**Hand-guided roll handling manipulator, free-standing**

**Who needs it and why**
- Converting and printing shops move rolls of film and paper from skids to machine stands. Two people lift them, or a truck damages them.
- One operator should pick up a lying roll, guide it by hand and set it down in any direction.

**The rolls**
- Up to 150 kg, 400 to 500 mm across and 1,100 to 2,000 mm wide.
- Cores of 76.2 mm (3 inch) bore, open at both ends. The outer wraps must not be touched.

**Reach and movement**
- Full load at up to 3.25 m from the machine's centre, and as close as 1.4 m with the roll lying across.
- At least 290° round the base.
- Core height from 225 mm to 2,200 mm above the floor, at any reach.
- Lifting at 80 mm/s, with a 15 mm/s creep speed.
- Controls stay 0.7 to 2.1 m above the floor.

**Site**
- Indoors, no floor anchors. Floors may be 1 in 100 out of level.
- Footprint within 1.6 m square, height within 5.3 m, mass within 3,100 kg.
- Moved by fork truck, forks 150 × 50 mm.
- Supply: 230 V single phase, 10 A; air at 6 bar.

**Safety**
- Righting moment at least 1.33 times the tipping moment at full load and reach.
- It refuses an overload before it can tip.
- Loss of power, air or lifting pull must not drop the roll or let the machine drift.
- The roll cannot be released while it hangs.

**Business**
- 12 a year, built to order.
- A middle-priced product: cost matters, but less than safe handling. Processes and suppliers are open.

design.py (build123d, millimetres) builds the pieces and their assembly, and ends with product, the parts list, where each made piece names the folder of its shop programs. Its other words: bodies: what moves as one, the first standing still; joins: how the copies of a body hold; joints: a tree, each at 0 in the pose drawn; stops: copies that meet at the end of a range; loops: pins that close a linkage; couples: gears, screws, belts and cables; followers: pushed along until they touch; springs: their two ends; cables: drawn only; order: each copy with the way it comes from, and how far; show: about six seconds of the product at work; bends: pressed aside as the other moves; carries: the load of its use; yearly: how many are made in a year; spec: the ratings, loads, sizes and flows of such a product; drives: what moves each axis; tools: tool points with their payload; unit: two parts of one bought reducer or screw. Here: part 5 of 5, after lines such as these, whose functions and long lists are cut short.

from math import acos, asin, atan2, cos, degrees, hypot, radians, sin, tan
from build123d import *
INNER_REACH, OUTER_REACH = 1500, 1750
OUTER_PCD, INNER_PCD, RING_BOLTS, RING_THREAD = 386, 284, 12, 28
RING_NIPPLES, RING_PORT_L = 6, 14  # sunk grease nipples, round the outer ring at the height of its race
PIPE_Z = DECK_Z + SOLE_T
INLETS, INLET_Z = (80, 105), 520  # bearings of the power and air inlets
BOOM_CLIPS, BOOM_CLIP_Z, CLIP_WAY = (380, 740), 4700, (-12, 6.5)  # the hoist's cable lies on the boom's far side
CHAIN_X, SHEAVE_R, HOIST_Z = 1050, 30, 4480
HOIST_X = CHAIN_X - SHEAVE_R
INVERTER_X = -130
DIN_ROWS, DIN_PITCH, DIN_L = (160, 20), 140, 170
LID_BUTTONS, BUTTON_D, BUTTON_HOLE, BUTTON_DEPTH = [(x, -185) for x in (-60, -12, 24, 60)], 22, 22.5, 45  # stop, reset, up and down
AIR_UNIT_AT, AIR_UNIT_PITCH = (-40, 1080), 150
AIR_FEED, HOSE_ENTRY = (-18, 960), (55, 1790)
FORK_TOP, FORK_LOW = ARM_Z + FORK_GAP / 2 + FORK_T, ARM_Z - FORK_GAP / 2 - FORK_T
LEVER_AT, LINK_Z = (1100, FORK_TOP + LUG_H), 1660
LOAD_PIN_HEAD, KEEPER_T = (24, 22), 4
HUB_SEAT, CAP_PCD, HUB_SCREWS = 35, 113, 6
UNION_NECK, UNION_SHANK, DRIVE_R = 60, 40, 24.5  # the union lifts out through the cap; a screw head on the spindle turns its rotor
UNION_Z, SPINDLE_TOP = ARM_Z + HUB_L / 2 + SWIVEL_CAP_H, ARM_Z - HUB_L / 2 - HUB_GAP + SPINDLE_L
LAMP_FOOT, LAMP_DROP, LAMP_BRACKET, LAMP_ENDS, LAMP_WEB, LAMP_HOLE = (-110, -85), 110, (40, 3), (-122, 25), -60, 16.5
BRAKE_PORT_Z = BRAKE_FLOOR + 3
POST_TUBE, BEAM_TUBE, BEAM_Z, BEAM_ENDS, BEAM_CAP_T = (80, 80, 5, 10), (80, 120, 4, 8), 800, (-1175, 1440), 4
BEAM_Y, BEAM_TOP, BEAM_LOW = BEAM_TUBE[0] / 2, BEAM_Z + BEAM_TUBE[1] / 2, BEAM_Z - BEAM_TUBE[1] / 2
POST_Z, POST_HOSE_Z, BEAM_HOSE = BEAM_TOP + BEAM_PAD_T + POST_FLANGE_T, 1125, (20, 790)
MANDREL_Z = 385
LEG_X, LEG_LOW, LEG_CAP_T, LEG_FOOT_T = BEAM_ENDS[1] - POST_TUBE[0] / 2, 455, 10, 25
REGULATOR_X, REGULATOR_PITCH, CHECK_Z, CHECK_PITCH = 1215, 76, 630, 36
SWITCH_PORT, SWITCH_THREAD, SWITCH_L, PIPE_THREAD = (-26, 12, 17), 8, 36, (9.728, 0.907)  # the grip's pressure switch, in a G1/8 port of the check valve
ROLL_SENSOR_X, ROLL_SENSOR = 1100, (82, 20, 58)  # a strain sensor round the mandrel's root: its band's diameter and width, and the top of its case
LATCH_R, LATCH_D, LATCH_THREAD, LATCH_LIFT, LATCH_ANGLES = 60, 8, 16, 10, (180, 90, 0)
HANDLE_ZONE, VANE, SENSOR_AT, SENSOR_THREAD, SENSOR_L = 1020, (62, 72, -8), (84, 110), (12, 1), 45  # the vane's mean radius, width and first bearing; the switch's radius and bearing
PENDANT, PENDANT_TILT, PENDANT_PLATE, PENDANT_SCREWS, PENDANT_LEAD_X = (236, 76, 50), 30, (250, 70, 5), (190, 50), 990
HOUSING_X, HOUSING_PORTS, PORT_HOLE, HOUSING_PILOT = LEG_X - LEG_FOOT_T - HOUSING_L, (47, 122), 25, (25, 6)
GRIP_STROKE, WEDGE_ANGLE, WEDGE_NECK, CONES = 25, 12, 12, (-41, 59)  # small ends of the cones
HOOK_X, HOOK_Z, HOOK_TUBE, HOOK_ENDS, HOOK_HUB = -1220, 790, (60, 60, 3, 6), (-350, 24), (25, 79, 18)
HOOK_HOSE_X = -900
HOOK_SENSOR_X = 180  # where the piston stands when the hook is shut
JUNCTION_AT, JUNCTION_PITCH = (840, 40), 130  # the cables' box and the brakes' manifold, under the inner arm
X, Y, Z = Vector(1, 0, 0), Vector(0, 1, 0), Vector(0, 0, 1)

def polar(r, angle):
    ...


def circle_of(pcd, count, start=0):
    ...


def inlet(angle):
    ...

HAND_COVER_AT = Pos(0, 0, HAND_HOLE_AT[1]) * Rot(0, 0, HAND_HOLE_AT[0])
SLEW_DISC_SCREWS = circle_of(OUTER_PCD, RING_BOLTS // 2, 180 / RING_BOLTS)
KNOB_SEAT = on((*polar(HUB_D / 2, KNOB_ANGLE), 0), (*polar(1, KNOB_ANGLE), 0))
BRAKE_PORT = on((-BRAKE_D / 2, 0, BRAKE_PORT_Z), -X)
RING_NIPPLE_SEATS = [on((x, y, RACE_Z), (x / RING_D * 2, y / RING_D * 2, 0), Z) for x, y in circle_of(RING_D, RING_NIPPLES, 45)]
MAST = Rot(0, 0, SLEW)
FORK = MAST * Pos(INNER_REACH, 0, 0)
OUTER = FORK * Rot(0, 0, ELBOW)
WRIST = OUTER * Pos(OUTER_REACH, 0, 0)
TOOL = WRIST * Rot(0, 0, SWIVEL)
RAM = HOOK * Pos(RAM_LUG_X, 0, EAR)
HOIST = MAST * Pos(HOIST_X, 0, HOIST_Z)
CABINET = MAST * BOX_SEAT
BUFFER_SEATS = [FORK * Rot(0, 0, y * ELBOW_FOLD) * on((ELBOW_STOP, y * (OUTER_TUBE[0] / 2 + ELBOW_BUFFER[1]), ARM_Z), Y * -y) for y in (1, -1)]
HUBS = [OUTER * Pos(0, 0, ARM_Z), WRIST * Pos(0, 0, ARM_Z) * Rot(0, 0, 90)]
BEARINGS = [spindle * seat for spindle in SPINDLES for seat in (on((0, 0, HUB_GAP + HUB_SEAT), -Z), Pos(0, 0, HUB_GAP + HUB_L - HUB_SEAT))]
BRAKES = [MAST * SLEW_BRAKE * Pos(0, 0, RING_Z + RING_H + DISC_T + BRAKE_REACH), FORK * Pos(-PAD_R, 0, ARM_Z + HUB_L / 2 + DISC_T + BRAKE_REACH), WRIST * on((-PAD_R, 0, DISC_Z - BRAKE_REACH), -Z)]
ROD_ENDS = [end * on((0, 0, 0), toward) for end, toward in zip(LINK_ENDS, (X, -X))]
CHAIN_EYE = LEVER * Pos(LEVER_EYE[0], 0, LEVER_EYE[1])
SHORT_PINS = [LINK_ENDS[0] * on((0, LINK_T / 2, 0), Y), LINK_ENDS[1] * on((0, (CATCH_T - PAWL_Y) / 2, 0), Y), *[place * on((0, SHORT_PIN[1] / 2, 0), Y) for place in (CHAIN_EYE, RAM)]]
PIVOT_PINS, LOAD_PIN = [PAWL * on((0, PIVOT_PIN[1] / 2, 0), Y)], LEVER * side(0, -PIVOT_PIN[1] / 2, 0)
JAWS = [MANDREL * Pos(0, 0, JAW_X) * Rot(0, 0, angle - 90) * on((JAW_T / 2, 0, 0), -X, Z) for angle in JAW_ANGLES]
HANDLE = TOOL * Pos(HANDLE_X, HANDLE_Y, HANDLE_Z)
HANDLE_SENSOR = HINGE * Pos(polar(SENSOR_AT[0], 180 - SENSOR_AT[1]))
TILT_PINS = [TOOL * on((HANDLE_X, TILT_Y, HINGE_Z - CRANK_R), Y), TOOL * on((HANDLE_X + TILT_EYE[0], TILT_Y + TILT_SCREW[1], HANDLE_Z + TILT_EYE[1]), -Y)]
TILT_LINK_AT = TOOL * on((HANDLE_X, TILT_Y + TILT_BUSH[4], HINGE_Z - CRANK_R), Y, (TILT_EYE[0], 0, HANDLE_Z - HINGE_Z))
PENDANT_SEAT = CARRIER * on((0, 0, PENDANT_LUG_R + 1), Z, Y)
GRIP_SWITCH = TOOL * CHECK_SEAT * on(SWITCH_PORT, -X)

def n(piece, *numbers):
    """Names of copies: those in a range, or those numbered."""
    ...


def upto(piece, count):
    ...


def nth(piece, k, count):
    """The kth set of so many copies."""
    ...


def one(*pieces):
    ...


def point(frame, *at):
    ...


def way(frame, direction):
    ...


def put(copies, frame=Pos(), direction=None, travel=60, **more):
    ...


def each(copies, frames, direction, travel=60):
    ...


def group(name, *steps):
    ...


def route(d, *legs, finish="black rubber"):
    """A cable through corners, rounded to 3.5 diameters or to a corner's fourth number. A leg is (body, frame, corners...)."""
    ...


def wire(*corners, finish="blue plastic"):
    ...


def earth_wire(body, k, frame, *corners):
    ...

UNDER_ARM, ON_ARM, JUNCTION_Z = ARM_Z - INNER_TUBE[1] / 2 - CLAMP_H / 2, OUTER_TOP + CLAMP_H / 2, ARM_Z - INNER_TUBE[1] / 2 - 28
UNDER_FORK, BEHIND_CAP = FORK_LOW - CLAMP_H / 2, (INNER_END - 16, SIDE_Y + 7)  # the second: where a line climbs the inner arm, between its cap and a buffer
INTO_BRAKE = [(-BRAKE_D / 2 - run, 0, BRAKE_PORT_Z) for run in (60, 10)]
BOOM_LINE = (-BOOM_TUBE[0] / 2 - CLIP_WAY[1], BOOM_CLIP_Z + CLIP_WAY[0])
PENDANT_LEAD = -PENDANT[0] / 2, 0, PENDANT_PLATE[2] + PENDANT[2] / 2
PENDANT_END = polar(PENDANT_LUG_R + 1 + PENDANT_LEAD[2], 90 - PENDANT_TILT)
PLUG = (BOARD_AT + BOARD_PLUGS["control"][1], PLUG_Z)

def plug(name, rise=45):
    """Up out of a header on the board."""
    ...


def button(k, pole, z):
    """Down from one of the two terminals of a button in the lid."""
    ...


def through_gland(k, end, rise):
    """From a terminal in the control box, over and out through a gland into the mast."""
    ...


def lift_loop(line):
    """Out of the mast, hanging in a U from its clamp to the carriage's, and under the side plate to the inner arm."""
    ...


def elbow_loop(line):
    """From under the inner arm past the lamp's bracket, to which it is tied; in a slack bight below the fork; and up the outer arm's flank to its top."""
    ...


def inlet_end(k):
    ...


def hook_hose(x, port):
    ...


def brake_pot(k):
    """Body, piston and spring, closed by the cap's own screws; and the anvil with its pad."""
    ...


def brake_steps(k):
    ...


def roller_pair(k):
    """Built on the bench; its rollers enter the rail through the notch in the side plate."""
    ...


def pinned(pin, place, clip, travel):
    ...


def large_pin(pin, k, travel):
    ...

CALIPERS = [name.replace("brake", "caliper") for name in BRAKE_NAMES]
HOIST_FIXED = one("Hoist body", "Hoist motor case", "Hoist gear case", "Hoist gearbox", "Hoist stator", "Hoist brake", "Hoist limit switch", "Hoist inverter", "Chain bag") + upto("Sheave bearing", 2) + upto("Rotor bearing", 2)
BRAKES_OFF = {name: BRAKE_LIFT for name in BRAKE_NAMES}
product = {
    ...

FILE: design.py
    # Rails. Mains 230 V 10 A, from the power inlet by 3 x 2.5 mm2 to the breaker, which feeds the power supply and two contactors in series.
    # That cable is a torsion-rated one: the slew twists it by 164 degrees each way over the metre between its glands, in the pedestal's anchor and in the control box.
    # These feed the hoist's inverter, motor (1300 W, 7 A) and brake by 3 x 1.5 + 5 x 0.75 mm2, which also carries RAISE, LOWER, LOWER_FULL and FAST at 24 V; the inverter reverses the motor and reads the limit switch.
    # The limit switch's third cam opens LOWER below the handle's zone. LOWER_FULL passes that cam, and is given only while the handle's proximity switch sees it upright or level.
    # Pedestal, mast with control box, lid and hoist each have their own earth; carriage, arms and tool carry only 24 V.
    # 24 V 2.5 A from the power supply, fused on the interlock board, works the safety relay, the load monitor, both contactor coils, the air unit's dump valve, brake valve and pressure switch (air unit cable),
    # and by the 18 x 0.34 mm2 control cable the load pin and lamp (junction box) and, past the slip ring, the grip and hook valves, the grip's pressure switch, the hook's reed switch, the handle's proximity switch, the roll sensor and the pendant.
    # The stop buttons on the pendant and on the box's lid lie in both channels of the safety relay, which watches the contactors' mirror contacts and is reset on the lid.
    # A stop drops both contactors, dumps the air and takes the 24 V from every button and valve: the hoist's and the swing brakes set, the hook's valve shuts, and the check valve keeps the grip closed.
    # The load pin weighs the chain's pull, which is 3.75 kN with the tool empty. Raising is cut at 1.7 kN more (115% of the rated roll), and at 0.3 kN more unless the jaws are pressed and the hook is shut.
    # Lowering is cut when the pull falls 0.4 kN short, before the mandrel bends or the chain goes slack. The lid has up and down buttons too.
    # Jaws and hook open only between these 0.4 kN short and 0.3 kN more, so never on a slack chain, and only while the roll sensor, in series with their opening coils, feels under 30 kg on the mandrel.
    # Air 6 bar, from the air inlet through the air unit, whose pressure switch is set to 5 bar: the 8 mm hose to the valve block, and the switched 6 mm hose to the three brakes.
    # The grip's closing line passes regulator and check valve; its opening line passes the check valve too, and lifts it so that the trapped air can leave.
    "cables": [
        {"d": 18, "finish": "blackened steel", "through": [[body, at, [0, 0, -1]] for body, at in (("sheave", point(HOIST, SHEAVE_R, 0, 0)), ("mast", point(HOIST, SHEAVE_R, 0, -45)), ("mast", point(HOIST, SHEAVE_R, 0, -130)),
                                                                                            ("carriage", point(CHAIN_EYE, 0, 0, 200)), ("chain end", point(CHAIN_EYE, 0, 0, 150)))]},
        route(18, ("mast", HOIST, (-SHEAVE_R, 0, 0), (-SHEAVE_R, 0, -105), (-110, 0, -200), (-145, 0, -480)), finish="blackened steel"),  # its slack end, in the bag
        route(10, ("base", Pos(), inlet_end(0), (0, 0, INLET_Z), (0, 0, 640)), ("mast", MAST, (-8, 0, 1100), (-60, -25, 1400)), ("mast", CABINET, *through_gland(0, (DIN_ROWS[1], 73.5), 110)[::-1])),
        route(10, ("mast", CABINET, *through_gland(3, (DIN_ROWS[1], 51.5), 100)), ("mast", MAST, (55, 0, 2000), (40, -20, BOOM_LINE[1]), (40, -165, BOOM_LINE[1]), (170, -165, BOOM_LINE[1]), (300, *BOOM_LINE), (BOOM_CLIPS[1] + 60, *BOOM_LINE),
                                                                                                  (810, BOOM_LINE[0], 4570), (810, 0, HOIST_Z + 30), (HOIST_X + INVERTER_X, 0, HOIST_Z + 30))),
        route(10, ("mast", CABINET, *through_gland(1, PLUG, 70)), ("mast", MAST, (-20, -20, 1900)), *lift_loop("control"), ("carriage", MAST, (740, -JUNCTION_AT[1] + 6, JUNCTION_Z), (JUNCTION_AT[0] - 55, -JUNCTION_AT[1] + 6, JUNCTION_Z))),

        route(10, ("carriage", MAST, (JUNCTION_AT[0] + 55, -JUNCTION_AT[1] + 6, JUNCTION_Z), (935, -JUNCTION_AT[1] + 6, JUNCTION_Z)), *elbow_loop("control"), ("outer arm", WRIST, (-130, -14, UNION_Z + 15), (-28, -14, UNION_Z + 15))),
        route(10, ("tool", TOOL, (5, 4, SPINDLE_TOP - UNION_SHANK), (5, 4, 1100), (0, 0, 1000), (0, 0, 810), (LEG_X + 14, -15, 822), (LEG_X + 14, BEAM_Y, 822))),
        route(8, ("tool", TOOL, (LEG_X - 14, BEAM_Y, 822), (LEG_X - 14, 2, 822), (PENDANT_LEAD_X, -2, BEAM_Z), (PENDANT_LEAD_X, 100, BEAM_Z), (1000, 130, 520, 100), (1040, 230, 270, 50)),
              ("tilt link", TILT_LINK_AT, (-25, 0, 50, 40), (90, 0, 12, 100), (380, 0, 13, 100), (460, 13, 14, 60)), ("pendant", HANDLE, (75, 10, -60, 60), (PENDANT_END[0], 10, PENDANT_END[1])), ("pendant", PENDANT_SEAT, PENDANT_LEAD)),  # tied to the tilt link
        route(5, ("carriage", LOAD_PIN, (0, 0, LOAD_PIN_HEAD[1]), (0, 0, 63)), ("carriage", MAST, (BEHIND_CAP[0], -BEHIND_CAP[1], LEVER_AT[1]), (BEHIND_CAP[0], -BEHIND_CAP[1], 1343), (925, -52, 1343), (JUNCTION_AT[0] + 55, -52, 1343))),
        route(4, ("tool", HANDLE_SENSOR, (0, 0, -SENSOR_L), (0, 0, -SENSOR_L - 18)), ("tool", TOOL, (1130, 32, 480), (1380, 70, 470), (1380, 70, 560))),
        route(4, ("tool", TOOL, (ROLL_SENSOR_X, 0, MANDREL_Z + ROLL_SENSOR[2]), (ROLL_SENSOR_X, 0, 490), (1160, 42, 486), (1375, 63, 476), (1375, 63, 560))),
        route(4, ("tool", GRIP_SWITCH, (0, 0, SWITCH_L), (0, 0, 60)), ("tool", TOOL, (1343, 86, 500), (1401, 69, 500), (1401, 69, 560))),
        route(4, ("tool", TOOL, (LEG_X, BEAM_Y, 776), (LEG_X, -10, 776), (HOOK_HOSE_X, 8, HOOK_Z + 6), (HOOK_HOSE_X, -75, HOOK_Z + 6)),
              ("hook cylinder", TOOL, (-1000, -90, 680, 45), (HOOK_X + 10, -90, 800, 100)), ("hook cylinder", RAM, (HOOK_SENSOR_X, -65, 23), (HOOK_SENSOR_X, -4, 23))),
        route(5, ("carriage", FORK, (JUNCTION_AT[0] + 55 - INNER_REACH, -50, JUNCTION_Z), (-400, -50, 1328), (-60, -50, 1300), (0, 0, 1285), (0, 0, FORK_LOW - LAMP_DROP + 14))),
        route(6, ("mast", CABINET, *through_gland(2, PLUG, 60)), ("mast", MAST, (20, -45, 1100), (-40, -24, AIR_FEED[1]), (-128, -24, AIR_FEED[1]), (-128, -24, AIR_UNIT_AT[1] - 25))),
        wire((-60, 62.5, 30), (-60, 95, 30), (-60, 121.5, 30)),  # breaker to the first contactor
        wire((-44, 62.5, 25), (-44, 85, 25), (-15, 85, 25), (-15, 65, 25)),  # breaker to power supply
        wire((-45, 20, 73.5), (-45, 20, 92), (35, 20, 92), (35, 20, 51.5), finish="green plastic"),  # the supply's earth core, on to the earth terminal
        earth_wire("mast", 0, CABINET, (68, 50, 12), (68, 70, 12), (86, 90, 12), (86, 182, 12)),  # earth terminal to the mast
        earth_wire("mast", 1, CABINET, (70, 36, 51.5), (70, 36, 100), (70, 215, 100), (35, 215, 105), (35, 120, 105), (0, 120, 110)),  # and to the lid, with slack to take it off
        earth_wire("base", 2, Pos(0, 0, PIPE_Z) * inlet(INLETS[0]), (0, 7, -14), (0, 7, -45)),  # the inlet's earth pin to the pedestal
        wire((-50, 198.5, 30), (-50, 220, 30), (-20, 220, 30), (-20, 198.5, 30)),  # first to second contactor
        wire((-5, 121.5, 25), (-5, 95, 25), (40, 85, 25), (40, 50, 25)),  # second contactor to the hoist's terminals
        *[wire((x, 205, z), (x, 228, z), (coil, 228, z), (coil, 198.5, z)) for x, coil, z in ((24, 0, 45), (32, -66, 52))],  # safety relay to the contactors' coils and mirror contacts
        wire((0, -25, 25), (0, -98, 25), (-45, -104, 45), *plug("supply")[::-1]),  # 24 V to the board
        wire(*plug("hoist"), (42, -100, 45), (42, -40, 25), (42, -10, 25)),  # the board's commands to the hoist's terminals
        *[wire(*plug("guards", z), (86, -120, z), (86, 90, z), (x, 98, z), (x, 115, z)) for x, z in ((32, 32), (66, 38))],  # board to safety relay and load monitor
        *[wire(*plug("control", z), (-86, -120, z), (-86, 80, z), (x, 92, z), (x, 115, z)) for x, z in ((24, 45), (54, 38))],  # the pendant's stop and the load pin, from the control cable
        *[wire(*button(k, pole, z), (90, LID_BUTTONS[k][1] + pole, z), (90, 80, z), (28, 92, z), (28, 115, z)) for k, pole, z in ((0, -4, 60), (0, 4, 56), (1, -4, 52), (1, 4, 48))],  # stop and reset buttons to the safety relay
        *[wire(*button(k, pole, z), *plug("lid", z)[::-1]) for k in (2, 3) for pole, z in ((-4, 60), (4, 56))],  # up and down buttons to the board
        route(8, ("base", Pos(), inlet_end(1), (*polar(32, INLETS[1]), INLET_Z), (*polar(32, INLETS[1]), 640)), ("mast", MAST, (8, -13, AIR_FEED[1]), (-50, -13, AIR_FEED[1]), (-142, -13, AIR_FEED[1]), (-142, -13, AIR_UNIT_AT[1] - 25))),
        *[route(d, ("mast", MAST, (-130, 5, AIR_UNIT_AT[1] + 2 * y), (-130, 60 + y, AIR_UNIT_AT[1] + 2 * y), (-290, 55 + y, 1330, 300), (-325, 55 + y, HOSE_ENTRY[1], 45), (-40, 55 + y, HOSE_ENTRY[1]), (-30, 40 + y, 2100)), *lift_loop(line), *rest)
          for line, d, y, rest in (("air", 8, 5, [*elbow_loop("air"), ("outer arm", WRIST, (-130, 0, UNION_Z + 15), (-28, 0, UNION_Z + 15))]),
                                   ("brake", 6, -5, [("carriage", MAST, (740, JUNCTION_AT[1], JUNCTION_Z), (JUNCTION_AT[0] - 55, JUNCTION_AT[1], JUNCTION_Z))]))],
        route(6, ("mast", MAST, (-130, -85, AIR_UNIT_AT[1]), (-130, -125, AIR_UNIT_AT[1]), (-230, -300, 1000, 60)), (CALIPERS[0], BRAKES[0], *INTO_BRAKE)),
        route(6, ("carriage", MAST, (JUNCTION_AT[0] + 55, 45, JUNCTION_Z), (925, 45, JUNCTION_Z), (*BEHIND_CAP, 1343), (*BEHIND_CAP, 1615), (1200, 60, 1615)), (CALIPERS[1], BRAKES[1], *INTO_BRAKE)),
        route(6, ("carriage", MAST, (JUNCTION_AT[0] + 55, 35, JUNCTION_Z), (935, 35, JUNCTION_Z)), *elbow_loop("brake"),
              ("outer arm", WRIST, (-240, 13, 1600), (-185, -66, 1600), (-200, -75, 1500, 100), (-380, -90, 1340, 100), (-360, -55, 1170, 50), (-270, -10, 1170, 30)), (CALIPERS[2], BRAKES[2], *INTO_BRAKE)),
        route(8, ("tool", TOOL, (-9, -5, SPINDLE_TOP - UNION_SHANK), (-9, -5, 1280), (-10, 10, 1210), (-10, 10, POST_HOSE_Z), (-10, -75, POST_HOSE_Z), (BEAM_HOSE[0], -78, BEAM_HOSE[1]), (BEAM_HOSE[0], 0, BEAM_HOSE[1]), (LEG_X, -15, 796), (LEG_X, BEAM_Y, 796))),
        route(6, ("tool", TOOL, (1390, 58, 560), (1390, 58, 515), (1315, 58, 515), (1315, 58, 640), (1305, 0, 708), (REGULATOR_X + 26, 0, 708))),
        route(6, ("tool", TOOL, (REGULATOR_X - 26, 0, 708), (1145, 0, 708), (1145, 0, CHECK_Z), (1326, 0, CHECK_Z))),
        route(6, ("tool", TOOL, (1343, 0, CHECK_Z - 22), (1343, 0, 560), (HOUSING_X + HOUSING_PORTS[0], 0, 500), (HOUSING_X + HOUSING_PORTS[0], 0, MANDREL_Z + 35))),
        route(6, ("tool", TOOL, (1412, 58, 560), (1412, 58, 490), (1348, 58, 490), (1348, 16, 540), (1348, 16, CHECK_Z - 22))),
        route(6, ("tool", TOOL, (1348, -16, CHECK_Z - 22), (1348, -16, 535), (HOUSING_X + HOUSING_PORTS[1], 0, 485), (HOUSING_X + HOUSING_PORTS[1], 0, MANDREL_Z + 35))),
        hook_hose(4, 212), hook_hose(-4, 36),
    ],
    "order": [
        group("base", put(upto("Fork tunnel", 2)), put(upto("Cross wall", 4), Pos(), Z, 250), put("Base wall-1", Pos(), -Y), put("Base wall-2", Pos(), Y), put(upto("Foot block", 4), Pos(), -Z),
              put(upto("Ballast slab", 3), Pos(), Z, 200), put("Deck plate-1", Pos(), Z), put("Deck plate-2", Pos(), Z), put(upto("Foot nut", 4), Pos(), -Z), put(upto("Levelling foot", 4), Pos(), -Z, 110)),
        put("@base"),
        group("pedestal head", put("Pedestal pipe-1"), put("Cable anchor-1", Pos(), Z, 200), put("Pedestal flange-1", Pos(), Z)),
        group("pedestal", put("Sole plate-1"), put("@pedestal head", Pos(), Z), *[put(n("Gusset", k), Rot(0, 0, 90 * k - 45), X) for k in range(1, 5)], put("Stop pin-1", Pos(), Z, 110), put("Stop sleeve-1", Pos(), Z, 80),
              put("Cable gland-10", Pos(), Z, 200), *each(one("Power inlet", "Air inlet"), [inlet(angle) for angle in INLETS], Z), *[put(copy, Pos(), Z) for copy in ("Earth lock washer-3", "Earth lug-3", "Earth screw-2")],
              put("Pedestal cover-1", HAND_COVER_AT, X), put(upto("Access screw", 2), HAND_COVER_AT, X)),
        put("@pedestal", Pos(), Z), put(upto("Sole screw", 8), Pos(), Z),
        group("mast foot", put("Mast stub-1"), put("Mast flange-1", MAST, -Z)),
        group("mast", put("Mast tube-1"), put("@mast foot", MAST, -Z), put("Stop pin-2", MAST, -Z), put("Mast cap-1", MAST, Z), put("Boom tube-1", MAST, X), put("Boom cap-1", MAST, X),
              put(one("Near rail", "Far rail"), MAST, X, 100), put("Buffer lug-1", MAST, Y), put("Buffer lug-2", MAST, -Y), put("Loop bracket-1", MAST, -Y),
              put("Rack-1", MAST, X, 100), put("Rack-2", MAST, X, 100), put(upto("Rack screw", 10), MAST, -Y), put("Wear strip-1", MAST, X, 100), put("Wear strip-2", MAST, X, 100), put(upto("Strip screw", 10), MAST, Y),
              put(n("Buffer", 1, 2), MAST, Z), put(n("Buffer", 3, 4), MAST, -Z)),
        put(one("Slew inner ring", "Slew outer ring"), Pos(), Z, 100), *[put(f"Outer ring screw-{k}", path=[[0, 0, -90], [*p, 0]]) for k, p in enumerate(circle_of(500, RING_BOLTS), 1)],
        *each(n("Grease nipple", range(3, 3 + RING_NIPPLES)), RING_NIPPLE_SEATS, Z, 20), put("Slew disc-1", Pos(), Z), put(upto("Disc screw", len(SLEW_DISC_SCREWS)), Pos(), Z),
        put("@mast", Pos(), Z, 100), *[put(f"Inner ring screw-{k}", path=[[0, 0, 100], way(MAST, Vector(p))]) for k, p in enumerate(circle_of(300, RING_BOLTS), 1)], *brake_pot(1), *brake_steps(1),
        put(HOIST_FIXED + one("Hoist rotor", "Load sheave"), MAST, -Z, 100), put("Hanger plate-1", MAST, Z, 300), put("Hanger plate-2", MAST, Z, 300),
        *[step for k in range(1, 5) for step in large_pin(f"Hanger pin-{k}", k, 170)],
        *[group(f"lid tab {k}", put(n("Lid tab", k)), put(n("Lid post", k), CABINET, -Z, 30)) for k in range(1, 5)],
        group("cabinet", put("Control box-1"), *[put(f"@lid tab {k}", CABINET, Z) for k in range(1, 5)], put(upto("Standoff", 4), CABINET, -Z)),
        put("@cabinet", CABINET, Z), put(upto("Cable gland", 8), CABINET, Z, 140), put(upto("Grommet", 2), MAST, -X), put(upto("DIN rail", 2), CABINET, Z, 140), put(upto("Box screw", 6), CABINET, Z, 140),
        *[put(f"Earth {name}-1", CABINET, Z, 140) for name in ("lock washer", "lug", "screw")],
        put(upto("Contactor", 2) + one("Safety relay", "Load monitor", "Breaker", "Power supply", "Terminal block"), CABINET, Z, 140), put("Interlock board-1", CABINET, Z, 140), put(upto("Board screw", 4), CABINET, Z, 140),
        group("lid", put("Box lid-1"), put("Lid earth screw-1", CABINET, Z), *[put(copy, CABINET, -Z) for copy in ("Earth lock washer-2", "Earth lug-2", "Earth nut-1", "Lid gasket-1")],
              put(one("Lid stop button") + upto("Lid button", 3), CABINET, Z), put(upto("Button nut", 4), CABINET, -Z)),
        put("@lid", CABINET, Z), put(upto("Lid screw", 4), CABINET, Z, 20), put("Air unit-1", MAST, -X), put(upto("Air unit screw", 2), MAST, -X, 80),
        put(one("Hose clamp") + upto("Cable clip", 2), MAST, -Y), put(upto("Clamp screw", 2) + upto("Clip screw", 2), MAST, -Y), put("Mast cover-1", MAST, Z), put(n("Access screw", range(3, 7)), MAST, Z),
        group("fork head", put("Fork spacer-1"), put("Upper fork-1", MAST, Z), put("Lower fork-1", MAST, -Z), put("Arm cap-1", MAST, -X), put("Fork web-1", MAST, Y), put("Fork web-2", MAST, -Y)),
        *[group(f"buffer post {k}", put(n("Buffer post", k)), put(n("Buffer seat", k), seat, Z)) for k, seat in enumerate(BUFFER_SEATS, 1)],
        group("carriage", put("Inner arm-1"), put("@fork head", MAST, X), *each(["@buffer post 1", "@buffer post 2"], BUFFER_SEATS, Z), put(n("Pivot lug", 3, 4), MAST, Z), put("Back plate-1", MAST, -X),
              put(upto("Follower foot", 4), MAST, -X), put(upto("Follower block", 2), MAST, -X), put(upto("Pivot lug", 2), MAST, X), put("Side plate-1", MAST, Y), put("Side plate-2", MAST, -Y), put("Loop bracket-2", MAST, -Y),
              *[put(n("Follower stud", k) + n("Follower ring", k), MAST, -X, 110) for k in range(1, 5)], put(upto("Follower nut", 4), MAST, X), *each(upto("Elbow buffer", 2), BUFFER_SEATS, Z),
              put(n("Roller dowel", 1, 2, 5, 6), MAST, Y), put(n("Roller dowel", 3, 4, 7, 8), MAST, -Y),
              *[group(f"rod end {k}", put(n("Rod end", k)), put(n("Link nut", k), end, Z)) for k, end in enumerate(ROD_ENDS, 1)],
              group("link", put("Catch link-1"), *each(["@rod end 1", "@rod end 2"], ROD_ENDS, -Z)),
              group("catch", put("Pawl-1"), put("@link", MAST, Y), *pinned("Short pin-1", SHORT_PINS[0], "Small clip-1", 40)), put("@catch", MAST, X + Z * 0.6, 140), *large_pin("Pivot pin-1", 5, 55),
              put("Spring stud-1", MAST, Z), put("Catch spring-1", MAST, Z), group("lever", put("Lift lever-1"), put("Spring stud-2", MAST, -Z)), put("@lever", MAST, Z, 100),
              put("Load pin-1", LOAD_PIN, Z), put("Keeper screw-1", LOAD_PIN, Z), *pinned("Short pin-2", SHORT_PINS[1], "Small clip-2", 40),
              put(one("Junction box", "Brake manifold") + n("Hose clamp", 2, 3), MAST, -Z), put(upto("Junction screw", 4) + n("Clamp screw", range(3, 7)), MAST, -Z), put("Hose clamp-8", MAST, -Y), put(n("Clamp screw", 15, 16), MAST, -Y)),
        put("@carriage", MAST, X, 200), *[step for k in range(1, 5) for step in roller_pair(k)],
        put("Chain swivel-1", MAST, Z), *pinned("Short pin-3", SHORT_PINS[2], "Small clip-3", 40),
        *[group(f"hub {k}", put(n("Hub", k)), put(n("Hub yoke", 2 * k - 1), OUTER, -Z), put(n("Hub yoke", 2 * k), OUTER, Z)) for k in (1, 2)],
        group("outer arm", put("Outer arm-1"), put("Outer cap-1", OUTER, -X), put("Outer cap-2", OUTER, X), put("@hub 1", OUTER, -X, 140), put("@hub 2", OUTER, X, 140),
              put(upto("Yoke packer", 4), OUTER, Y, 100), put("Brake hanger-1", OUTER, -Z), *each(upto("Circlip", 4), BEARINGS, Z),
              *[put(n("Bearing cup", k) + n("Bearing cone", k), place, Z) for k, place in enumerate(BEARINGS, 1)], *each(upto("Shaft seal", 4), BEARINGS, Z),
              put(one("Elbow disc") + n("Hose clamp", 4, 5, 6), OUTER, Z), put(nth("Disc screw", 2, HUB_SCREWS) + n("Clamp screw", range(7, 13)), OUTER, Z), put("Hose clamp-7", OUTER, -Y), put(n("Clamp screw", 13, 14), OUTER, -Y)),
        put("@outer arm", OUTER, X, 300), put("Spindle sleeve-1", FORK, -Z), put("Spindle-1", FORK, Z, 280), put(upto("Elbow screw", 6), FORK, Z), put("Lock nut-1", FORK, -Z),  # the sleeve backs the far cone while the spindle slides in
        *brake_pot(2), *brake_steps(2),
        group("lamp", put("Lamp bracket-1"), put(one("Lamp base", "Lamp lens"), FORK, -Z), put("Lamp nut-1", FORK, Z, 30)), put("@lamp", FORK, -Z), put(upto("Bracket screw", 2), FORK, -Z),
        group("post", put("Drop post-1"), put("Post head-1", TOOL, Z), put("Post flange-1", TOOL, -Z), put("Swivel disc-1", TOOL, Z), put("Spindle-2", TOOL, Z), put(upto("Swivel screw", 6), TOOL, Z), put("Grommet-3", TOOL, -Y)),
        put("Spindle sleeve-2", TOOL, Z), put("@post", TOOL, -Z, 280), put("Lock nut-2", TOOL, Z), put("Drive screw-1", TOOL, Z), put("Swivel cap-1", TOOL, Z), put(upto("Cap screw", HUB_SCREWS), TOOL, Z, 80),
        put(one("Union stator", "Union rotor"), TOOL, Z, 70), put(upto("Union screw", 2), TOOL, Z), *each(upto("Drag knob", 2), [hub * KNOB_SEAT for hub in HUBS], Z),
        *brake_pot(3), group("swivel caliper", put("Brake seat-1"), *brake_steps(3)), put("@swivel caliper", WRIST, Y, 220), put(upto("Seat screw", 2), WRIST, -Z),  # held open by air while it slides onto the disc
        group("tool", put("Tool beam-1"), put("Beam cap-1", TOOL, -X), put("Beam cap-2", TOOL, X), put("Beam pad-1", TOOL, Z), put("Outer leg-1", TOOL, -Z), put("Leg cap-1", TOOL, -Z), put("Leg foot-1", TOOL, -Z),
              put(one("Inner leg", "Hook cheek"), TOOL, Y), put(n("Inner leg", 2) + n("Hook cheek", 2), TOOL, -Y), put("Leg tie-1", TOOL, -X), put("Handle pad-1", TOOL, Y),
              put(upto("Dowel", 2) + ["Grommet-4"], TOOL, Z), put("Cable gland-9", TOOL, Y), put(n("Grommet", 5, 6), TOOL, -Y),
              put("Valve block-1", TOOL, Y), put(upto("Valve screw", 2), TOOL, Y), put("Valve cover-1", TOOL, Y), put(upto("Cover screw", 2), TOOL, Y), put("Check valve-1", TOOL, -X), put(upto("Check valve screw", 2), TOOL, -X), put("Grip switch-1", TOOL, Y),
              put("Grip regulator-1", TOOL, -Z), put(upto("Regulator screw", 2), TOOL, -Z), put(upto("Hatch cover", 2), TOOL, -Y), put(upto("Hatch screw", 6), TOOL, -Y),
              group("mandrel", put("Jaw housing-1"), put("Mandrel tube-1", TOOL, X), put("Mandrel tube-2", TOOL, -X), put("Mandrel flange-1", TOOL, X), put("Mandrel nose-1", TOOL, -X),
                    group("grip drive", put(one("Grip cylinder", "Grip piston")), put("Grip nut-1", TOOL, -X, 120), put("Drawbar-1", TOOL, -X), put("Wedge-1", TOOL, -X)), put("@grip drive", TOOL, X, 1400),
                    put("Cylinder housing-1", TOOL, X, 160), put(upto("Mandrel screw", 8), TOOL, -X), put("Roll sensor-1", TOOL, -X, 2400), put("Mandrel collar-1", TOOL, -X, 2400), put("Stop ring-1", TOOL, -X, 2400), put("Ring screw-1", TOOL, -Z),
                    *each(upto("Jaw", 3), JAWS, Y), put(upto("Return ring", 2), TOOL, -X, 1400), put(upto("Grease nipple", 2), TOOL, -Z)),
              put("@mandrel", path=[way(TOOL, X * -8), way(TOOL, Z * -200)]), put(upto("Foot screw", 4), TOOL, X), put(n("Collar screw", 1, 2), TOOL, Y), put(n("Collar screw", 3, 4), TOOL, -Y),
              group("hook", put("Hook arm-1"), put("Hook hub-1", TOOL, Y, 90), put("Hook eye-1", TOOL, Z), put(upto("Ram lug", 2), TOOL, Z), put("Hook bush-1", TOOL, Y), put("Hook bush-2", TOOL, -Y), put("Tube plug-1", TOOL, -X)),
              put("@hook", TOOL, -X, 120), *large_pin("Hook pin-1", 6, 120), group("ram", put(one("Hook cylinder", "Hook ram")), put("Hook sensor-1", RAM, X, 150)), put("@ram", TOOL, Z), put(upto("Ram spacer", 2), TOOL, Z),
              *large_pin("Hook pin-2", 7, 120), *pinned("Short pin-4", SHORT_PINS[3], "Small clip-4", 40),
              group("pendant", put("Pendant plate-1"), put(one("Pendant lever", "Pendant lug"), PENDANT_SEAT, -Z), put("Pendant bush-1", TOOL, Y, 20), put("Pendant bush-2", TOOL, -Y, 20),
                    put(one("Pendant", "Pendant keys", "Stop button"), PENDANT_SEAT, Z), put(upto("Pendant screw", 4), PENDANT_SEAT, -Z)),
              group("handle", put("Handle foot-1"), put("Hinge hub-1", TOOL, Y), put("Handlebar-1", TOOL, Y), put("Hinge bush-1", TOOL, -Y), put("Hinge bush-2", TOOL, Y), put("Swing stop-1", TOOL, -Y),
                    put(one("Plunger body", "Plunger pin"), TOOL, Y), put("@pendant", TOOL, Y, 380), put(upto("Pendant pin", 2), TOOL, -Z), put("Hand grip-1", TOOL, Y, 130)),
              group("hinge", put("Handle bracket-1"), put("Hinge axle-1", TOOL, Y), put("Handle sensor-1", TOOL, -Y), put("Sensor nut-1", TOOL, -Y)),
              group("tilt link", put("Tilt link-1"), *each(upto("Tilt bush", 2), TILT_PINS, -Z)),
              *[put(copies, TOOL, Y, 90) for copies in ("@hinge", upto("Handle screw", 3), "@handle", "Tilt crank-1", upto("Crank screw", 2))], put("@tilt link", TOOL, X), *each(upto("Tilt screw", 2), TILT_PINS, Z, 30)),
        put("@tool", TOOL, -Z), put(upto("Tool screw", 4), TOOL, Z),
    ],
    "show": [
        {"move": BRAKES_OFF, "seconds": 0.2},
        {"move": {"slew": -6, "elbow": -14, "swivel": 20}, "seconds": 0.9},
        {"move": {"hook": 90, "grip": GRIP_STROKE}, "seconds": 0.7},
        {"move": {"lift": HANDLE_ZONE, "handle latch": LATCH_LIFT}, "seconds": 0.9},
        {"move": {"lift": 1300, "handle": 90}, "seconds": 0.8},
        {"move": {"slew": 95, "elbow": -40, "swivel": 110, "handle latch": 0}, "seconds": 1.7},
        {"move": {"lift": 600}, "seconds": 0.7},
        {"move": {"hook": 0, "grip": 0}, "seconds": 0.6},
    ],
    "spec": {
        "grams": 2750000,
        "volts": 230,
        "watts": 1400,
        "work": [{"drive": "grip", "by": "fluid", "out": "jaw 1", "travel": 5.3, "newtons": 1000, "rated": 1500}],
        "loads": [{"on": "Hand grip-1", "newtons": 200, "way": way(TOOL, push)} for push in (Y, -X)],  # an operator starts and stops the loaded arms
        "flows": [{"of": "air", "bar": 6, "in": point(brake * BRAKE_PORT, 0, 0, 12), "out": point(brake, 30, 0, BRAKE_PORT_Z), "bore": 2} for brake in BRAKES],
    },
}
